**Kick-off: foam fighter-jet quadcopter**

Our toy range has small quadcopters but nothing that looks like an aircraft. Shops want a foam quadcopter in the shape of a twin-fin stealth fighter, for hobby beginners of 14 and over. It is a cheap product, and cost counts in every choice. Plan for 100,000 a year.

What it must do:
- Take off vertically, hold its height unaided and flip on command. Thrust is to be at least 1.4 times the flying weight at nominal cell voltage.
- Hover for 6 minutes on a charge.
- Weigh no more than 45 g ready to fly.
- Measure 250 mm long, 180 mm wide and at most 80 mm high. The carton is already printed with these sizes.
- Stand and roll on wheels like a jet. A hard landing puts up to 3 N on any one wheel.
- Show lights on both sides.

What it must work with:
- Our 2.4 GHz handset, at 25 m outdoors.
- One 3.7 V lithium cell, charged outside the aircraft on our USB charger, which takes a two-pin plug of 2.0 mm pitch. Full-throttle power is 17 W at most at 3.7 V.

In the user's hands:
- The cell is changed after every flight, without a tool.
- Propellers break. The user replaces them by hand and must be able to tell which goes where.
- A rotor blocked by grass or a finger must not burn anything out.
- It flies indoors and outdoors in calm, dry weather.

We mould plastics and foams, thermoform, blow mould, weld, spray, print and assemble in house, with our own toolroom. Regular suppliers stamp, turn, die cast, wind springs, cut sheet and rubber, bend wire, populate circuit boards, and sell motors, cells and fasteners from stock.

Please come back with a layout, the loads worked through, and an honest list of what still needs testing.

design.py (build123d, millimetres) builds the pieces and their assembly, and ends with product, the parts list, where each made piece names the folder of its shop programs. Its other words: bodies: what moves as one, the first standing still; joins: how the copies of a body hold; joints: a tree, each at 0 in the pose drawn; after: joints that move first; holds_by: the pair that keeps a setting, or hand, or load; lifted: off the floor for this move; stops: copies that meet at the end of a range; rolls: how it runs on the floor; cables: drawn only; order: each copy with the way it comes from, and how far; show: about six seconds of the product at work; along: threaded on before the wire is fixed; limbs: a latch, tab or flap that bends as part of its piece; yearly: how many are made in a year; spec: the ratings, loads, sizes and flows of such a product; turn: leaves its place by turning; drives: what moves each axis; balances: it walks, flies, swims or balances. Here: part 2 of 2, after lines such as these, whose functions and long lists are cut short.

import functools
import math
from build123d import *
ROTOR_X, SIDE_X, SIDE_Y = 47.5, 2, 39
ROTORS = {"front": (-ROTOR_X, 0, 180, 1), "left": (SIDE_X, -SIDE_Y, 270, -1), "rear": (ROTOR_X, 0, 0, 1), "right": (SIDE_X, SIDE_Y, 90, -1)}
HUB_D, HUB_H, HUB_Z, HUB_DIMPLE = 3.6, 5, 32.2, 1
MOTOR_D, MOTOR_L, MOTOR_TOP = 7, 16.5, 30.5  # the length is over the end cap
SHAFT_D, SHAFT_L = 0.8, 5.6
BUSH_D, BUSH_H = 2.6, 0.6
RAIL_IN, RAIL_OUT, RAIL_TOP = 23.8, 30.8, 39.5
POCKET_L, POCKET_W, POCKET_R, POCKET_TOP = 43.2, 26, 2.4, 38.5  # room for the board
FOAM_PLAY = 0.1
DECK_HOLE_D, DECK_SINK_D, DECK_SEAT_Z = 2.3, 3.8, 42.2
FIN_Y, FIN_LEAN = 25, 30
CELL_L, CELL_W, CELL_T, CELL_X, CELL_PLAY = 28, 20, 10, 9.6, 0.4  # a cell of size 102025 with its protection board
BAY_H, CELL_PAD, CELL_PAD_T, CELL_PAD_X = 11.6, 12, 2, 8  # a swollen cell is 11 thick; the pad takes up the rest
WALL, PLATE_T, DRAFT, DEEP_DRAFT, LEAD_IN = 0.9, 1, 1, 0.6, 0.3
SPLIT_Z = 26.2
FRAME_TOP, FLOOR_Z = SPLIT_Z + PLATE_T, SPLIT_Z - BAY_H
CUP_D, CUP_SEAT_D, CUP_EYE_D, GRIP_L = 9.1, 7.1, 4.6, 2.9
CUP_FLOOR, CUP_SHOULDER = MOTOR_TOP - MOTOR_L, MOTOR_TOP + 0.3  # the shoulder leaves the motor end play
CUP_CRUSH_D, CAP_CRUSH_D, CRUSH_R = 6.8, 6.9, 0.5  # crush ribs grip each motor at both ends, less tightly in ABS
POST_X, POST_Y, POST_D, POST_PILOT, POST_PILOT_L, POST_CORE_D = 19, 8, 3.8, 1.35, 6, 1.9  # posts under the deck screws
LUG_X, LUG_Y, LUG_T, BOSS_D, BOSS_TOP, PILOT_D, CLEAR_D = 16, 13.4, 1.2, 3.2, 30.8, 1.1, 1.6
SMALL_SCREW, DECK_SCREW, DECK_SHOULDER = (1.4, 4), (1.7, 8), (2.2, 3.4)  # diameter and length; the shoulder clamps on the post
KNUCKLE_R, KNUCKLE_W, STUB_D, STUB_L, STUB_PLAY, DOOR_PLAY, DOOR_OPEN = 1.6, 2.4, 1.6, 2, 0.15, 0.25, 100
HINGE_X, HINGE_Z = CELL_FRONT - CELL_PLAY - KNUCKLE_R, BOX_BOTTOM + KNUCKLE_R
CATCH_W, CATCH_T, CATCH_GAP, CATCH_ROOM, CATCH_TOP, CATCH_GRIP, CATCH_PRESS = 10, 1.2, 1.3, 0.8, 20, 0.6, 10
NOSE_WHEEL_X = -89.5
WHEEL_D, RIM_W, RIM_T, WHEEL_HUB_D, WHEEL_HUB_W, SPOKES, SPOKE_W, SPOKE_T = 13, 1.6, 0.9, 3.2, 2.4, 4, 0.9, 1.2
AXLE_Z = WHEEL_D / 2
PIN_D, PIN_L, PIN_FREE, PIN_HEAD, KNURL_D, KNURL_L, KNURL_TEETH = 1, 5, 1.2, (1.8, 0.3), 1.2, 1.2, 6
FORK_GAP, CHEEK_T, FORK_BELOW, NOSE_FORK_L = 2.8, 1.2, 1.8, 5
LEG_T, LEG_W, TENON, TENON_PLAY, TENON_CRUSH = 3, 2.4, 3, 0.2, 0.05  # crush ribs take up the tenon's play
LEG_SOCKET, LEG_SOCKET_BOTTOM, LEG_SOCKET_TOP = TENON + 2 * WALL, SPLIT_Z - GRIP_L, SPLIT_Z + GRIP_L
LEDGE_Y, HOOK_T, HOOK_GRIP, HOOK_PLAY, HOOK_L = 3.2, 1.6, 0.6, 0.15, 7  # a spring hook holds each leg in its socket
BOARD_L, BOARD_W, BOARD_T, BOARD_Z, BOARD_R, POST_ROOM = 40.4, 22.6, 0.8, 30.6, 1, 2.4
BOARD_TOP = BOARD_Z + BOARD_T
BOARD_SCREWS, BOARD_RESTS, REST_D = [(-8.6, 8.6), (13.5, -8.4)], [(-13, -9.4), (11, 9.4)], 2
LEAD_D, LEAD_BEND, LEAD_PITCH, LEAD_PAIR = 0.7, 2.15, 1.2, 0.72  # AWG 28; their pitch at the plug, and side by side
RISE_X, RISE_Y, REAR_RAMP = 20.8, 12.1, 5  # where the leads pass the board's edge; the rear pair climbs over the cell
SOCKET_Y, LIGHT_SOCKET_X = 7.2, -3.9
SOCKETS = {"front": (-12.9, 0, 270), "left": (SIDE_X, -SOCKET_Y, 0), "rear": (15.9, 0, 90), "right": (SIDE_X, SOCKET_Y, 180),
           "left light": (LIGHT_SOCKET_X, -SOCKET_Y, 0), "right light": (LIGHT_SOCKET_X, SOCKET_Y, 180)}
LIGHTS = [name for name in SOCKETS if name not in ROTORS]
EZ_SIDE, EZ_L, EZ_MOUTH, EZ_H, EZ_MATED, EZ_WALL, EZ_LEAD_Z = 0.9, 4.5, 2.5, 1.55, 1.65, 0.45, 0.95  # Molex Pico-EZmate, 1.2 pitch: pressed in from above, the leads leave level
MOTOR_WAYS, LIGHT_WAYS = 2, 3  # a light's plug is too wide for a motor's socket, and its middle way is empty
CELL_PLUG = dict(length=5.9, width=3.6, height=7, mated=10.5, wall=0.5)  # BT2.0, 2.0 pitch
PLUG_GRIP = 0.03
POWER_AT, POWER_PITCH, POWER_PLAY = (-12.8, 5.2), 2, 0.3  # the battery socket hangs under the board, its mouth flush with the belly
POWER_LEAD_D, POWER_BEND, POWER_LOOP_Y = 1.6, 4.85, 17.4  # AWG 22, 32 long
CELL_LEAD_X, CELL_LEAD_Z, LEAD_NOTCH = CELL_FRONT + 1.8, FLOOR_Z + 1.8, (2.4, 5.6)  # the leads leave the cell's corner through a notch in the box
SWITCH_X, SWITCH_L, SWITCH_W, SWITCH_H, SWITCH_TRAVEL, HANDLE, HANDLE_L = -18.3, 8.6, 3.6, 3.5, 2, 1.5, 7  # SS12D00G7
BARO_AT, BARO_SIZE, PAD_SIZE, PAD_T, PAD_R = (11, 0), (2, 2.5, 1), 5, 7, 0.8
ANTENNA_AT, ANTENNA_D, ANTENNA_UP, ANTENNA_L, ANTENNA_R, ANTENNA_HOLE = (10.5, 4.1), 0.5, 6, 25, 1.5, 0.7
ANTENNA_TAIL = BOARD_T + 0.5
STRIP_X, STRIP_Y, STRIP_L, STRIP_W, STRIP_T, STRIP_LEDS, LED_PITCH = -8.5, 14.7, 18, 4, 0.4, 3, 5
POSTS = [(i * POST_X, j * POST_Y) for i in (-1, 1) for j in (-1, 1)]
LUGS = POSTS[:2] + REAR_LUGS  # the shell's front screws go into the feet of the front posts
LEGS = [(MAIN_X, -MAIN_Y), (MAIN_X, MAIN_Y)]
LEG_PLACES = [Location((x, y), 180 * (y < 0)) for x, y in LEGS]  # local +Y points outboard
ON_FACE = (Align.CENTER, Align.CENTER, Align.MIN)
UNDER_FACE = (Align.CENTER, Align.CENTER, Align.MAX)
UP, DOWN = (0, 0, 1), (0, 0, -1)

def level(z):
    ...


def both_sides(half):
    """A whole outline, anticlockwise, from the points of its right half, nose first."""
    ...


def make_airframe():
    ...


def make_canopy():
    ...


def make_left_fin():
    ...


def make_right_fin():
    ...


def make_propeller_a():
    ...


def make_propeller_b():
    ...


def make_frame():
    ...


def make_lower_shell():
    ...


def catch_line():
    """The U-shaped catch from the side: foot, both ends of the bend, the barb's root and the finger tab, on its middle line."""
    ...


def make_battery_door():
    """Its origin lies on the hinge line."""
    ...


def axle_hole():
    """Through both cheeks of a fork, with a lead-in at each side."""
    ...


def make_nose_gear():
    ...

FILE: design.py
def make_main_leg():
    """Its origin lies on the axle."""
    out, crotch, shoulder, tenon = FORK_GAP / 2 + CHEEK_T, WHEEL_D / 2 + 1, LEG_SOCKET_BOTTOM - AXLE_Z, TENON - TENON_PLAY
    inner, outer, barb = LEDGE_Y + HOOK_PLAY, LEDGE_Y + HOOK_PLAY + HOOK_T, SPLIT_Z + HOOK_PLAY - AXLE_Z
    root = barb - HOOK_L
    with BuildPart() as leg:
        with BuildSketch(Plane.YZ):
            Polygon((0, crotch), (FORK_GAP / 2, crotch), (FORK_GAP / 2, -FORK_BELOW), (out, -FORK_BELOW), (out, crotch + 1), (LEG_W / 2, crotch + 2.5),
                    (LEG_W / 2, shoulder - 2), (LEG_SOCKET / 2 - 0.1, shoulder - 0.9), (LEG_SOCKET / 2 - 0.1, shoulder), (0, shoulder), align=None)
            mirror(about=Plane.YZ)
            Polygon((1, crotch + 1), (out, crotch + 1), (outer, root - 1), (outer, barb + 1.8), (inner + 0.3, barb + 1.8), (LEDGE_Y - HOOK_GRIP, barb + 0.2), (LEDGE_Y - HOOK_GRIP, barb),
                    (inner, barb), (inner, root), (inner - 0.6, root - 0.6), (1, root - 0.6), align=None)  # hook
        extrude(amount=LEG_T / 2, both=True)
        fillet(leg.edges().group_by(Axis.Z)[0].filter_by(Axis.Y), 1.2)
        with Locations((0, 0, shoulder)):
            Box(tenon, tenon, 2 * GRIP_L - TENON_PLAY, align=ON_FACE)
        chamfer(leg.edges().group_by(Axis.Z)[-1], LEAD_IN)
        with Locations((0, 0, shoulder)), PolarLocations(TENON / 2 + TENON_CRUSH - CRUSH_R, 4):
            Cylinder(CRUSH_R, 2 * GRIP_L - 1, align=ON_FACE)
            with Locations((0, 0, 2 * GRIP_L - 1)):
                Cone(CRUSH_R, CRUSH_R - LEAD_IN, 2 * LEAD_IN, align=ON_FACE)
        add(axle_hole(), mode=Mode.SUBTRACT)
    return leg.part


def make_wheel():
    with BuildPart() as wheel:
        Cylinder(WHEEL_D / 2, RIM_W)
        fillet(wheel.edges().filter_by(GeomType.CIRCLE), 0.4)
        Cylinder(WHEEL_D / 2 - RIM_T, RIM_W, mode=Mode.SUBTRACT)
        with BuildSketch(mode=Mode.PRIVATE) as windows:
            Circle(WHEEL_D / 2 - RIM_T)
            Circle(WHEEL_HUB_D / 2, mode=Mode.SUBTRACT)
            with PolarLocations(0, SPOKES, start_angle=45):
                Rectangle(WHEEL_D / 2, SPOKE_W, align=(Align.MIN, Align.CENTER), mode=Mode.SUBTRACT)
            fillet(windows.vertices(), SPOKE_W / 2)
        with BuildSketch():
            Circle(WHEEL_D / 2 - RIM_T / 2)
            add(windows.sketch, mode=Mode.SUBTRACT)
        extrude(amount=SPOKE_T / 2, both=True)
        Cylinder(WHEEL_HUB_D / 2, WHEEL_HUB_W)
        Cylinder(PIN_FREE / 2, WHEEL_HUB_W, mode=Mode.SUBTRACT)
    return wheel.part


def board_outline():
    """A rectangle whose corners are notched round the frame's posts."""
    return both_sides([(-BOARD_L / 2, POST_Y - POST_ROOM), (POST_ROOM - POST_X, POST_Y - POST_ROOM), (POST_ROOM - POST_X, BOARD_W / 2),
                       (POST_X - POST_ROOM, BOARD_W / 2), (POST_X - POST_ROOM, POST_Y - POST_ROOM), (BOARD_L / 2, POST_Y - POST_ROOM)])


def make_flight_board():
    with BuildPart() as board:
        with BuildSketch() as plan:
            Polygon(*board_outline(), align=None)
            fillet(plan.vertices(), BOARD_R)
            with Locations(*BOARD_SCREWS):
                Circle(CLEAR_D / 2, mode=Mode.SUBTRACT)
            with Locations(ANTENNA_AT):
                Circle(ANTENNA_HOLE / 2, mode=Mode.SUBTRACT)
        extrude(amount=BOARD_T)
    return board.part


def make_antenna():
    """A quarter wave at 2.4 GHz; its origin lies on the board's top."""
    with BuildPart() as antenna:
        with BuildLine(Plane.XZ):
            FilletPolyline((0, -ANTENNA_TAIL), (0, ANTENNA_UP), (ANTENNA_L, ANTENNA_UP), radius=ANTENNA_R)
        with BuildSketch(level(-ANTENNA_TAIL)):
            Circle(ANTENNA_D / 2)
        sweep()
    return antenna.part


def make_barometer_pad():
    """Open-cell foam. It sticks to the pocket's roof and presses on the barometer, so no glue comes near the port."""
    with BuildPart() as pad:
        with BuildSketch():
            RectangleRounded(PAD_SIZE, PAD_SIZE, PAD_R)
        extrude(amount=PAD_T)
    return pad.part


def make_cell_pad():
    """Open-cell foam. It keeps the cell from rattling, gives as the cell swells, and throws the door when the catch is freed."""
    with BuildPart() as pad:
        with BuildSketch():
            RectangleRounded(CELL_PAD, CELL_PAD, PAD_R)
        extrude(amount=CELL_PAD_T)
    return pad.part


# Bought parts


def make_barometer():
    with BuildPart() as chip:
        Box(*BARO_SIZE, align=ON_FACE)
    return chip.part


def make_motor():
    """The can with its magnet, brushes and bushes; its origin lies on the front face."""
    with BuildPart() as can:
        Cylinder(MOTOR_D / 2, MOTOR_L, align=UNDER_FACE)
        chamfer(can.edges().filter_by(GeomType.CIRCLE), LEAD_IN)
        Cylinder(BUSH_D / 2, BUSH_H, align=ON_FACE)
        with Locations((0, 0, BUSH_H)):
            Cylinder(SHAFT_D / 2 + 0.02, MOTOR_L - 1, align=UNDER_FACE, mode=Mode.SUBTRACT)
    return can.part


def make_motor_rotor():
    with BuildPart() as rotor:
        with Locations((0, 0, SHAFT_L)):
            Cylinder(SHAFT_D / 2, SHAFT_L + MOTOR_L - 1 - BUSH_H, align=UNDER_FACE)
        chamfer(rotor.edges().sort_by(Axis.Z)[-1], 0.1)
    return rotor.part


def make_battery():
    with BuildPart() as cell:
        Box(CELL_L, CELL_W, CELL_T, align=ON_FACE)
        fillet(cell.edges().filter_by(Axis.X), 1.5)
        chamfer(cell.faces().sort_by(Axis.X)[-1].edges(), 0.5)
    return cell.part


def flat_socket(ways):
    """A flat header, open upward and toward -Y; the shoulders at its mouth key the plug and take the pull of the leads."""
    width = ways * LEAD_PITCH + 2 * EZ_SIDE
    with BuildPart() as header:
        with Locations((0, -EZ_MOUTH)):
            Box(width, EZ_L, EZ_H, align=(Align.CENTER, Align.MIN, Align.MIN))
        with Locations((0, EZ_L / 2 - EZ_MOUTH, EZ_H)):
            Box(width - 2 * EZ_WALL, EZ_L - 2 * EZ_WALL, EZ_H - LEAD_IN, align=UNDER_FACE, mode=Mode.SUBTRACT)
            Box(ways * LEAD_PITCH, EZ_L, EZ_H - LEAD_IN, align=(Align.CENTER, Align.MAX, Align.MAX), mode=Mode.SUBTRACT)
    return header.part


def flat_plug(ways):
    width = ways * LEAD_PITCH + 2 * (EZ_SIDE - EZ_WALL)
    with BuildPart() as housing:
        with Locations((0, EZ_L / 2 - EZ_MOUTH, EZ_MATED)):
            Box(width + PLUG_GRIP, EZ_L - 2 * EZ_WALL + PLUG_GRIP, EZ_MATED - LEAD_IN, align=UNDER_FACE)
            Box(ways * LEAD_PITCH, EZ_L / 2, EZ_MATED - LEAD_IN, align=(Align.CENTER, Align.MAX, Align.MAX))
    return housing.part


def make_lead_socket():
    return flat_socket(MOTOR_WAYS)


def make_lead_plug():
    return flat_plug(MOTOR_WAYS)


def make_light_socket():
    return flat_socket(LIGHT_WAYS)


def make_light_plug():
    return flat_plug(LIGHT_WAYS)


def socket(length, width, height, mated, wall):
    """An upright two-pin header with a key slot; its origin lies on the board, between the pins."""
    with BuildPart() as header:
        Box(length, width, height, align=ON_FACE)
        chamfer(header.edges().group_by(Axis.Z)[-1], 0.2)
        with Locations((0, 0, height)):
            Box(length - 2 * wall, width - 2 * wall, height - 1, align=UNDER_FACE, mode=Mode.SUBTRACT)
            Box(length / 3, width / 2, height - 1, align=(Align.CENTER, Align.MIN, Align.MAX), mode=Mode.SUBTRACT)
    return header.part


def plug(length, width, height, mated, wall):
    with BuildPart() as housing:
        with Locations((0, 0, mated)):
            Box(length - 2 * wall + PLUG_GRIP, width - 2 * wall + PLUG_GRIP, mated - 1, align=UNDER_FACE)
            Box(length / 3, width / 2, mated - 1, align=(Align.CENTER, Align.MIN, Align.MAX))
            Box(length, width - 2 * wall, 0.8, align=UNDER_FACE)
    return housing.part


def make_battery_socket():
    return socket(**CELL_PLUG)


def make_battery_plug():
    return plug(**CELL_PLUG)


def make_switch():
    """Its origin lies on the board's underside."""
    with BuildPart() as case:
        Box(SWITCH_W, SWITCH_L, SWITCH_H, align=UNDER_FACE)
        with Locations((0, 0, -SWITCH_H)):
            Box(HANDLE + 0.1, HANDLE + SWITCH_TRAVEL, 2, align=ON_FACE, mode=Mode.SUBTRACT)
    return case.part


def make_switch_slider():
    with BuildPart() as slider:
        with Locations((0, 0, 2 - SWITCH_H)):
            Box(HANDLE, HANDLE, HANDLE_L + 2, align=UNDER_FACE)
        chamfer(slider.edges().group_by(Axis.Z)[0], 0.2)
    return slider.part


def make_light_strip():
    """Its origin lies on the adhesive face, at the end with the solder pads."""
    with BuildPart() as strip:
        Box(STRIP_W, STRIP_L, STRIP_T, align=(Align.CENTER, Align.MIN, Align.MAX))
        Box(STRIP_W - 1, 2, 3 * STRIP_T, align=(Align.CENTER, Align.MIN, Align.MAX))
        with Locations((0, STRIP_L / 2 + 1, 0)), GridLocations(1, LED_PITCH, 1, STRIP_LEDS):
            Box(2.8, 3.5, 3 * STRIP_T, align=UNDER_FACE)
    return strip.part


def screw(d, length):
    """A thread-forming pan-head screw with a cross recess."""
    with BuildPart() as part:
        with BuildSketch(Plane.XZ):
            Polygon((0, -length), (0.15, -length), (d / 2, 0.8 * d - length), (d / 2, 0), (0.95 * d, 0), (0.95 * d, 0.48 * d), (0.66 * d, 0.83 * d), (0, 0.83 * d), align=None)
        revolve(axis=Axis.Z)
        with Locations((0, 0, 0.83 * d)), PolarLocations(0, 2, angular_range=180):
            Box(d, d / 4, d / 2, align=UNDER_FACE, mode=Mode.SUBTRACT)
    return part.part


def make_deck_screw():
    diameter, length = DECK_SHOULDER
    with BuildPart() as part:
        add(screw(*DECK_SCREW))
        Cylinder(diameter / 2, length, align=UNDER_FACE)
        Cylinder(DECK_SINK_D / 2 - FOAM_PLAY, LEAD_IN, align=ON_FACE)
    return part.part


def make_small_screw():
    return screw(*SMALL_SCREW)


def make_pin():
    """Its origin lies under the head, where a straight knurl stands proud."""
    with BuildPart() as pin:
        Cylinder(PIN_D / 2, PIN_L, align=ON_FACE)
        chamfer(pin.edges().sort_by(Axis.Z)[-1], 0.2)
        Cylinder(PIN_HEAD[0] / 2, PIN_HEAD[1], align=UNDER_FACE)
        with BuildSketch(level(0.1)):
            with PolarLocations(PIN_D / 2 - 0.05, KNURL_TEETH):
                RegularPolygon((KNURL_D - PIN_D) / 2 + 0.05, 4)
        extrude(amount=KNURL_L - 0.1)
    return pin.part


WHEELS = {"nose wheel": (NOSE_WHEEL_X, 0), "left wheel": LEGS[0], "right wheel": LEGS[1]}
ON_BOARD = {name: Location((x, y, BOARD_TOP), angle) for name, (x, y, angle) in SOCKETS.items()}
UNDER_BOARD = Pos(*POWER_AT, BOARD_Z) * Rot(0, 0, 90) * Rot(180, 0, 0)

if __name__ == "__main__":
    motor, rotor, prop_a, prop_b = make_motor(), make_motor_rotor(), make_propeller_a(), make_propeller_b()
    wheel, leg, pin, strip = make_wheel(), make_main_leg(), make_pin(), make_light_strip()
    lead_socket, lead_plug, light_socket, light_plug = make_lead_socket(), make_lead_plug(), make_light_socket(), make_light_plug()
    deck_screw, small_screw = make_deck_screw(), make_small_screw()
    assembly = Compound(children=[
        Location() * make_frame(),  # Frame-1
        Location() * make_lower_shell(),  # Lower shell-1
        Location() * make_airframe(),  # Airframe-1
        Location() * make_canopy(),  # Canopy-1
        Location((0, -FIN_Y, RAIL_TOP), (90 + FIN_LEAN, 0, 0)) * make_left_fin(),  # Left fin-1
        Location((0, FIN_Y, RAIL_TOP), (-90 - FIN_LEAN, 0, 0)) * make_right_fin(),  # Right fin-1
        *[Pos(x, y, MOTOR_TOP) * motor for x, y, *_ in ROTORS.values()],  # Motor
        *[Pos(x, y, MOTOR_TOP) * rotor for x, y, *_ in ROTORS.values()],  # Motor rotor
        *[Pos(x, y, HUB_Z) * prop_a for x, y, _, spin in ROTORS.values() if spin < 0],  # Propeller A
        *[Pos(x, y, HUB_Z) * prop_b for x, y, _, spin in ROTORS.values() if spin > 0],  # Propeller B
        Location() * make_nose_gear(),  # Nose gear-1
        *[place * Pos(0, 0, AXLE_Z) * leg for place in LEG_PLACES],  # Main leg
        *[Location((x, y, AXLE_Z), (90, 0, 0)) * wheel for x, y in WHEELS.values()],  # Wheel
        *[Location((x, y + FORK_GAP / 2 + CHEEK_T, AXLE_Z), (90, 0, 0)) * pin for x, y in WHEELS.values()],  # Pin
        Pos(HINGE_X, 0, HINGE_Z) * make_battery_door(),  # Battery door-1
        Pos(CELL_X, 0, FLOOR_Z) * make_battery(),  # Battery-1
        Pos(CELL_PAD_X, 0, SPLIT_Z - CELL_PAD_T) * make_cell_pad(),  # Cell pad-1
        Pos(0, 0, BOARD_Z) * make_flight_board(),  # Flight board-1
        *[ON_BOARD[name] * lead_socket for name in ROTORS],  # Lead socket
        *[ON_BOARD[name] * lead_plug for name in ROTORS],  # Lead plug
        *[ON_BOARD[name] * light_socket for name in LIGHTS],  # Light socket
        *[ON_BOARD[name] * light_plug for name in LIGHTS],  # Light plug
        UNDER_BOARD * make_battery_socket(),  # Battery socket-1
        UNDER_BOARD * make_battery_plug(),  # Battery plug-1
        Pos(SWITCH_X, 0, BOARD_Z) * make_switch(),  # Switch-1
        Pos(SWITCH_X, -SWITCH_TRAVEL / 2, BOARD_Z) * make_switch_slider(),  # Switch slider-1
        Pos(*BARO_AT, BOARD_TOP) * make_barometer(),  # Barometer-1
        Pos(*BARO_AT, POCKET_TOP - PAD_T) * make_barometer_pad(),  # Barometer pad-1
        Location((*ANTENNA_AT, BOARD_TOP), 180) * make_antenna(),  # Antenna-1
        *[Location((STRIP_X, side * STRIP_Y, SPLIT_Z), 90) * strip for side in (-1, 1)],  # Light strip
        *[Pos(x, y, POCKET_TOP + DECK_SHOULDER[1]) * deck_screw for x, y in POSTS],  # Deck screw
        *[Pos(x, y, BOARD_TOP) * small_screw for x, y in BOARD_SCREWS],  # Small screw
        *[Location((x, y, SPLIT_Z - LUG_T), (180, 0, 0)) * small_screw for x, y in LUGS],  # Small screw
    ])


def lead(corners, d, bend, colour):
    """A wire along straight runs, its corners rounded to the bend radius."""
    spots = [Vector(corner) for corner in corners]
    ways = [(b - a).normalized() for a, b in zip(spots, spots[1:])]
    through = [(spots[0], ways[0])]
    for corner, before, after in zip(spots[1:], ways, ways[1:]):
        back = bend * math.tan(math.radians(before.get_angle(after)) / 2)
        through += [(corner - before * back, before), (corner + after * back, after)]
    through.append((spots[-1], ways[-1]))
    apart = through[:1] + [b for a, b in zip(through, through[1:]) if (b[0] - a[0]).length > 0.2]
    return {"d": d, "finish": f"{colour} plastic", "through": [["frame", list(spot), list(way)] for spot, way in apart]}


PLUG_Z = BOARD_TOP + EZ_LEAD_Z


def motor_leads(name):
    """From the end cap round the foot, up the duct, through the clips of the arm, past the board's edge and into the plug."""
    x, y, angle, spin = ROTORS[name]
    arm, trough, start = Location((x, y), angle), SPLIT_Z - 1, 0.05
    duct, rise = start + 2 * LEAD_BEND, SIDE_Y - RISE_Y if y else ROTOR_X - RISE_X
    mouth, ramp = math.dist((x, y), SOCKETS[name][:2]) - EZ_MOUTH, REAR_RAMP * (name == "rear")
    way = [(start, CUP_FLOOR), (start, CUP_FLOOR - LEAD_BEND), (duct, CUP_FLOOR - LEAD_BEND), (duct, trough), (rise - ramp, trough), *[(rise, trough + ramp - 0.8)] * bool(ramp)]
    over = [(rise, PLUG_Z + 3.8), (mouth - 0.8, PLUG_Z)] if name == "front" else [(rise, PLUG_Z)]  # the front pair arches over the switch's pins
    run = [(*spot, LEAD_PAIR) for spot in way] + [(*spot, LEAD_PITCH) for spot in (*over, (mouth, PLUG_Z))]
    return [lead([(arm * Pos(-inward, side * pitch / 2, z)).position for inward, z, pitch in run], LEAD_D, LEAD_BEND, colour)
            for side, colour in zip((-1, 1), ("white", "black") if spin > 0 else ("red", "blue"))]  # plus on pin 1, minus on pin 2


def light_leads(side):
    """From the plug's outer ways down through the notch in the frame's edge to the strip's pads."""
    wires, pads = [], SPLIT_Z - 2 * STRIP_T
    for pole, colour in ((-1, "red" if side < 0 else "black"), (1, "black" if side < 0 else "red")):
        x, y = LIGHT_SOCKET_X + pole * (LIGHT_WAYS - 1) * LEAD_PITCH / 2, STRIP_Y + pole * LEAD_PITCH / 2
        run = [(x, SOCKET_Y + EZ_MOUTH, PLUG_Z), (x, RISE_Y, PLUG_Z), (x, RISE_Y, pads), (STRIP_X, y, pads)]
        wires.append(lead([(x, side * y, z) for x, y, z in run], LEAD_D, LEAD_BEND, colour))
    return wires


def power_leads():
    """The cell's leads make a free loop under the belly, from the notch in the box to the plug."""
    wires, end = [], BOARD_Z - CELL_PLUG["mated"]
    for step, colour in ((0, "red"), (1, "black")):
        high, low, pin = CELL_LEAD_Z + step * POWER_PITCH, end - POWER_BEND - (1 - step) * POWER_PITCH, POWER_AT[1] + (step - 0.5) * POWER_PITCH
        run = [(CELL_LEAD_X, CELL_W / 2, high), (CELL_LEAD_X, POWER_LOOP_Y, high), (POWER_AT[0], POWER_LOOP_Y, low), (POWER_AT[0], pin, low), (POWER_AT[0], pin, end)]
        wires.append(lead(run, POWER_LEAD_D, POWER_BEND, colour))
    return wires


def copies(name, first, last):
    return [f"{name}-{k}" for k in range(first, last + 1)]


MOTOR = "coreless motor 716, 3.7 V 1.1 A, 50000 rpm"
SWITCH = "slide switch SS12D00G7, 0.3 A, with detent"
FOAM_GREY, BLACK = "#3b3b38 plastic", "#161616 plastic"
PROPELLERS = ["Propeller B-1", "Propeller A-1", "Propeller B-2", "Propeller A-2"]
FORKS = ["Nose gear-1", "Main leg-1", "Main leg-2"]
BOARD_SOCKETS = copies("Lead socket", 1, 4) + copies("Light socket", 1, 2)
BOARD_PLUGS = copies("Lead plug", 1, 4) + copies("Light plug", 1, 2)
CATCH_ROOT = catch_line()[2]

product = {
    "name": "L0712 foam fighter-jet quadcopter",
    "yearly": 100000,
    "pieces": {
        "Airframe": {"folder": "airframe", "material": "foam", "finish": FOAM_GREY},
        "Left fin": {"folder": "left_fin", "material": "foam", "finish": FOAM_GREY},
        "Right fin": {"folder": "right_fin", "material": "foam", "finish": FOAM_GREY},
        "Canopy": {"folder": "canopy", "material": "HIPS", "finish": "#d8dade paint"},
        "Frame": {"folder": "frame", "material": "ABS", "finish": BLACK},
        "Lower shell": {"folder": "lower_shell", "material": "PP", "finish": BLACK},
        "Battery door": {"folder": "battery_door", "material": "PP", "finish": BLACK},
        "Nose gear": {"folder": "nose_gear", "material": "ABS", "finish": BLACK},
        "Main leg": {"folder": "main_leg", "material": "PP", "finish": BLACK},
        "Wheel": {"folder": "wheel", "material": "PP", "finish": BLACK},
        "Propeller A": {"folder": "propeller_a", "material": "PP", "finish": "#62625f plastic"},
        "Propeller B": {"folder": "propeller_b", "material": "PP", "finish": "#62625f plastic"},
        "Flight board": {"folder": "flight_board", "material": "FR4", "finish": "#1d6b3c plastic"},
        "Antenna": {"folder": "antenna", "material": "copper", "finish": "copper"},
        "Barometer pad": {"folder": "barometer_pad", "material": "foam", "finish": "black rubber"},  # soft open-cell polyurethane
        "Cell pad": {"folder": "cell_pad", "material": "foam", "finish": "black rubber"},  # soft open-cell polyurethane
        "Motor": {"bought": MOTOR, "material": "steel", "finish": "zinc steel", "grams": 2.6},
        "Motor rotor": {"bought": MOTOR, "material": "steel", "finish": "chrome", "grams": 0.08},
        "Battery": {"bought": "LiPo pack 28 x 20 x 10, 3.7 V 375 mAh 25C, with protection board", "finish": "aluminium", "grams": 10.6},
        "Battery plug": {"bought": "BT2.0 battery plug, 2.0 pitch, 9 A", "material": "PA6", "finish": "white plastic", "grams": 0.3},
        "Battery socket": {"bought": "BT2.0 battery socket with straight solder pins, 2.0 pitch, 9 A", "material": "PA6", "finish": "white plastic", "grams": 0.3},
        "Lead plug": {"bought": "Molex Pico-EZmate 78172-0002 plug, 1.2 pitch, 3 A on AWG 28", "material": "PA6", "finish": "white plastic", "grams": 0.04},
        "Lead socket": {"bought": "Molex Pico-EZmate 78171-0002 header, 1.2 pitch, 3 A", "finish": "white plastic", "grams": 0.06},
        "Light plug": {"bought": "Molex Pico-EZmate 78172-0003 plug, 3 ways, 1.2 pitch, on AWG 28", "material": "PA6", "finish": "white plastic", "grams": 0.05},
        "Light socket": {"bought": "Molex Pico-EZmate 78171-0003 header, 3 ways, 1.2 pitch", "finish": "white plastic", "grams": 0.08},
        "Switch": {"bought": SWITCH, "finish": "zinc steel", "grams": 0.25},
        "Switch slider": {"bought": SWITCH, "finish": "black plastic", "grams": 0.03},
        "Barometer": {"bought": "BMP280 pressure sensor chip", "finish": "zinc steel", "grams": 0.02},
        "Light strip": {"bought": "self-adhesive LED strip, 3 LEDs, 3 V 45 mA", "finish": "white plastic", "grams": 0.2},
        "Deck screw": {"bought": "washer-head shoulder tapping screw 1.7 x 8, shoulder 2.2 x 3.4", "material": "steel", "finish": "blackened steel", "grams": 0.23,
                       "threads": [{"male": True, "d": DECK_SCREW[0], "pitch": -0.7, "from": [0, 0, -DECK_SHOULDER[1]], "to": [0, 0, -DECK_SCREW[1]]}]},
        "Small screw": {"bought": "TAPPING 1.4x4"},
        "Pin": {"bought": "headed knurled steel axle pin 1 x 5", "material": "steel", "finish": "zinc steel", "grams": 0.03},
    },
    "bodies": {
        "frame": ["Frame-1"],
        **{f"{name} rotor": [f"Motor rotor-{k}", prop] for k, (name, prop) in enumerate(zip(ROTORS, PROPELLERS), 1)},
        **{name: [f"Wheel-{k}"] for k, name in enumerate(WHEELS, 1)},
        "door": ["Battery door-1"],
        "switch": ["Switch slider-1"],
    },
    "joins": [
        *[[motor, cup, "press"] for motor in copies("Motor", 1, 4) for cup in ("Frame-1", "Lower shell-1")],
        *[[prop, shaft, "press"] for prop, shaft in zip(PROPELLERS, copies("Motor rotor", 1, 4))],
        ["Frame-1", "Lower shell-1", "snap"],
        # Contact adhesive for foam; strips and pads have their own adhesive
        *[[piece, "Airframe-1", "glue"] for piece in ("Frame-1", "Canopy-1", "Left fin-1", "Right fin-1", "Nose gear-1", "Barometer pad-1")],
        *[[piece, "Frame-1", "glue"] for piece in ("Light strip-1", "Light strip-2", "Cell pad-1")],
        *[[leg, "Lower shell-1", how] for leg in FORKS[1:] for how in ("press", "snap")],
        *[[pin, fork, "press"] for pin, fork in zip(copies("Pin", 1, 3), FORKS)],
        *[[part, "Flight board-1", "solder"] for part in (*BOARD_SOCKETS, "Battery socket-1", "Switch-1", "Barometer-1", "Antenna-1")],
        *[[housing, header, "press"] for housing, header in zip(BOARD_PLUGS, BOARD_SOCKETS)],  # plugged in by hand
        ["Battery plug-1", "Battery socket-1", "press"],  # plugged in by hand
    ],
    "joints": [
        *[{"name": f"{name} rotor", "type": "hinge", "on": "frame", "moves": f"{name} rotor", "at": [x, y, MOTOR_TOP], "axis": [0, 0, spin]} for name, (x, y, _, spin) in ROTORS.items()],
        *[{"name": name, "type": "hinge", "on": "frame", "moves": name, "at": [x, y, AXLE_Z], "axis": [0, -1, 0]} for name, (x, y) in WHEELS.items()],
        {"name": "door", "type": "hinge", "on": "frame", "moves": "door", "at": [HINGE_X, 0, HINGE_Z], "axis": [0, 1, 0], "range": [0, DOOR_OPEN],
         "after": {"catch": CATCH_PRESS}, "holds_by": ["Battery door-1", "Lower shell-1"], "lifted": True},
        {"name": "switch", "type": "slide", "on": "frame", "moves": "switch", "at": [SWITCH_X, 0, SPLIT_Z], "axis": [0, 1, 0], "range": [0, SWITCH_TRAVEL],
         "holds_by": ["Switch slider-1", "Switch-1"]},
    ],
    "limbs": [{"name": "catch", "of": "Battery door-1", "box": [[CATCH_ROOT[0] - CATCH_T, -CATCH_W / 2 - 0.4, -5], [CATCH_ROOT[0] + 4, CATCH_W / 2 + 0.4, CATCH_ROOT[1]]],
               "at": [HINGE_X + CATCH_ROOT[0], 0, CATCH_TOP], "axis": [0, 1, 0], "range": [0, CATCH_PRESS]}],
    "stops": [
        *[{"joint": "door", "at": end, "between": ["Battery door-1", "Lower shell-1"]} for end in (0, DOOR_OPEN)],
        *[{"joint": "switch", "at": end, "between": ["Switch slider-1", "Switch-1"]} for end in (0, SWITCH_TRAVEL)],
    ],
    # Direct drive: 0.7 mN m at 36,000 rpm and 1.1 A gives about 17.5 gf a rotor; the controller holds each motor to 1.5 A, the peak.
    # With its EPP body it flies at 44 g: the thrust is 1.6 times its weight, and 1.36 times on a half-charged cell.
    "drives": [{"joint": f"{name} rotor", "by": [f"Motor-{k}", f"Motor rotor-{k}"], "rated": 0.0007, "peak": 0.001, "speed": 36000 * 6, "brake": False} for k, name in enumerate(ROTORS, 1)],
    "balances": True,
    "rolls": {"along": [-1, 0, 0], "wheels": [[name, f"Wheel-{k}"] for k, name in enumerate(WHEELS, 1)]},
    # Rails
    #   VCELL  3.7 V, 4.6 A at full throttle, 6.2 A peak: the cell, by its AWG 22 leads and the 9 A plug, to socket J1 and the master transistor Q6
    #   VBAT   3.7 V, the same current: from Q6, which the slide switch turns on; switched off, every motor is dead
    #   +3V0   3.0 V, 40 mA: regulator U1, for controller U2, receiver U3 with the antenna, inertial sensor U4 and barometer U5
    # Loads, each on a pair of AWG 28 leads with a keyed plug: two ways and 3 A for a motor, three ways for a light
    #   front, left, rear and right motor, 1.1 A (1.5 A peak): J2 to J5, low-side MOSFETs Q1 to Q4 with freewheel diodes D1 to D4
    #     Pin 1, VBAT, takes the red lead of a clockwise motor or the white lead of an anticlockwise one; pin 2 takes blue or black.
    #     Each has a 20 milliohm shunt, R13 to R16, on an analogue input of its own. The controller narrows the pulses to keep a mean
    #     of 1.5 A, and stops all four if one stays at that limit for 0.3 s; unchecked, a blocked rotor would draw 3.9 A.
    #   left and right light strip, 43 mA at most: J6 and J7, through 27 ohms each, MOSFET Q5
    #     Pin 1 takes the red lead and pin 3 the black one. Pin 2 is empty, so a motor's plug closes no circuit there.
    "cables": [*[wire for name in ROTORS for wire in motor_leads(name)], *light_leads(-1), *light_leads(1), *power_leads()],

    "order": [
        {"put": ["Lower shell-1"]},
        # Each motor goes into its open cup with its leads folded up the duct; they are pressed into the clips in plain sight
        *[{"put": [f"Motor-{k}", f"Motor rotor-{k}"], "from": UP, "travel": 15} for k in range(1, 5)],
        # The door comes in ajar from below, its pivots drop into their seats, and it is shut
        {"put": ["Battery door-1"], "turn": {"at": [HINGE_X, 0, HINGE_Z], "axis": [0, 1, 0], "angle": 22}, "path": [[0, 0, 3.4], [3, 0, 0], [0, 0, -20]]},
        {"put": ["Battery-1"], "from": UP, "travel": 15},  # the user fits it through the open door
        {"group": "lid", "steps": [
            {"put": ["Frame-1"]},
            {"put": [*copies("Light strip", 1, 2), "Cell pad-1"], "from": DOWN, "travel": 15},
        ]},
        {"put": ["@lid"], "from": UP, "travel": 22},
        {"put": copies("Small screw", 3, 6), "from": DOWN, "travel": 15},
        {"group": "board", "steps": [
            {"put": ["Flight board-1"]},
            {"put": ["Barometer-1", *BOARD_SOCKETS], "from": UP, "travel": 10},
            {"put": ["Switch-1", "Switch slider-1"], "from": DOWN, "travel": 10},
            {"put": ["Battery socket-1"], "from": DOWN, "travel": 10},
            {"put": ["Antenna-1"], "from": UP, "travel": 10},
        ]},
        {"put": ["@board"], "from": UP, "travel": 22},
        {"put": copies("Small screw", 1, 2), "from": UP, "travel": 15},
        {"put": BOARD_PLUGS, "from": UP, "travel": 3},
        *[{"group": name, "steps": [
            {"put": [fork]},
            {"put": [f"Wheel-{k}"], "from": DOWN, "travel": 15},
            {"put": [f"Pin-{k}"], "from": [0, 1, 0], "travel": 8},
        ]} for k, (name, fork) in enumerate(zip(WHEELS, FORKS), 1)],
        {"put": ["@left wheel"], "from": DOWN, "travel": 15},
        {"put": ["@right wheel"], "from": DOWN, "travel": 15},
        {"group": "body", "steps": [
            {"put": ["Airframe-1"]},
            {"put": ["Canopy-1", "Left fin-1", "Right fin-1"], "from": UP, "travel": 20},
            {"put": ["Barometer pad-1"], "from": DOWN, "travel": 15},
            {"put": ["@nose wheel"], "from": DOWN, "travel": 22},
        ]},
        {"put": ["@body"], "from": UP, "travel": 45},
        {"put": copies("Deck screw", 1, 4), "from": UP, "travel": 15},
        {"put": PROPELLERS, "from": UP, "travel": 25},
        {"put": ["Battery plug-1"], "from": DOWN, "travel": 10},
    ],
    "show": [
        {"move": {"switch": SWITCH_TRAVEL}, "seconds": 0.5},
        {"light": True, "seconds": 0.3},
        {"move": {f"{name} rotor": 720 for name in ROTORS}, "seconds": 1.2},
        {"move": {"front rotor": 2520, "left rotor": 2700, "rear rotor": 2880, "right rotor": 2700, "roll": 120}, "seconds": 2, "steady": True},
        {"move": {"front rotor": 3780, "left rotor": 3600, "rear rotor": 4140, "right rotor": 3600}, "seconds": 1, "steady": True},
        {"move": {"front rotor": 4860, "left rotor": 4860, "rear rotor": 5220, "right rotor": 4500}, "seconds": 1, "steady": True},
    ],
    "spec": {"size": [250, 180, 80], "grams": 45, "volts": 3.7, "watts": 17, "run_hours": 0.1},
}
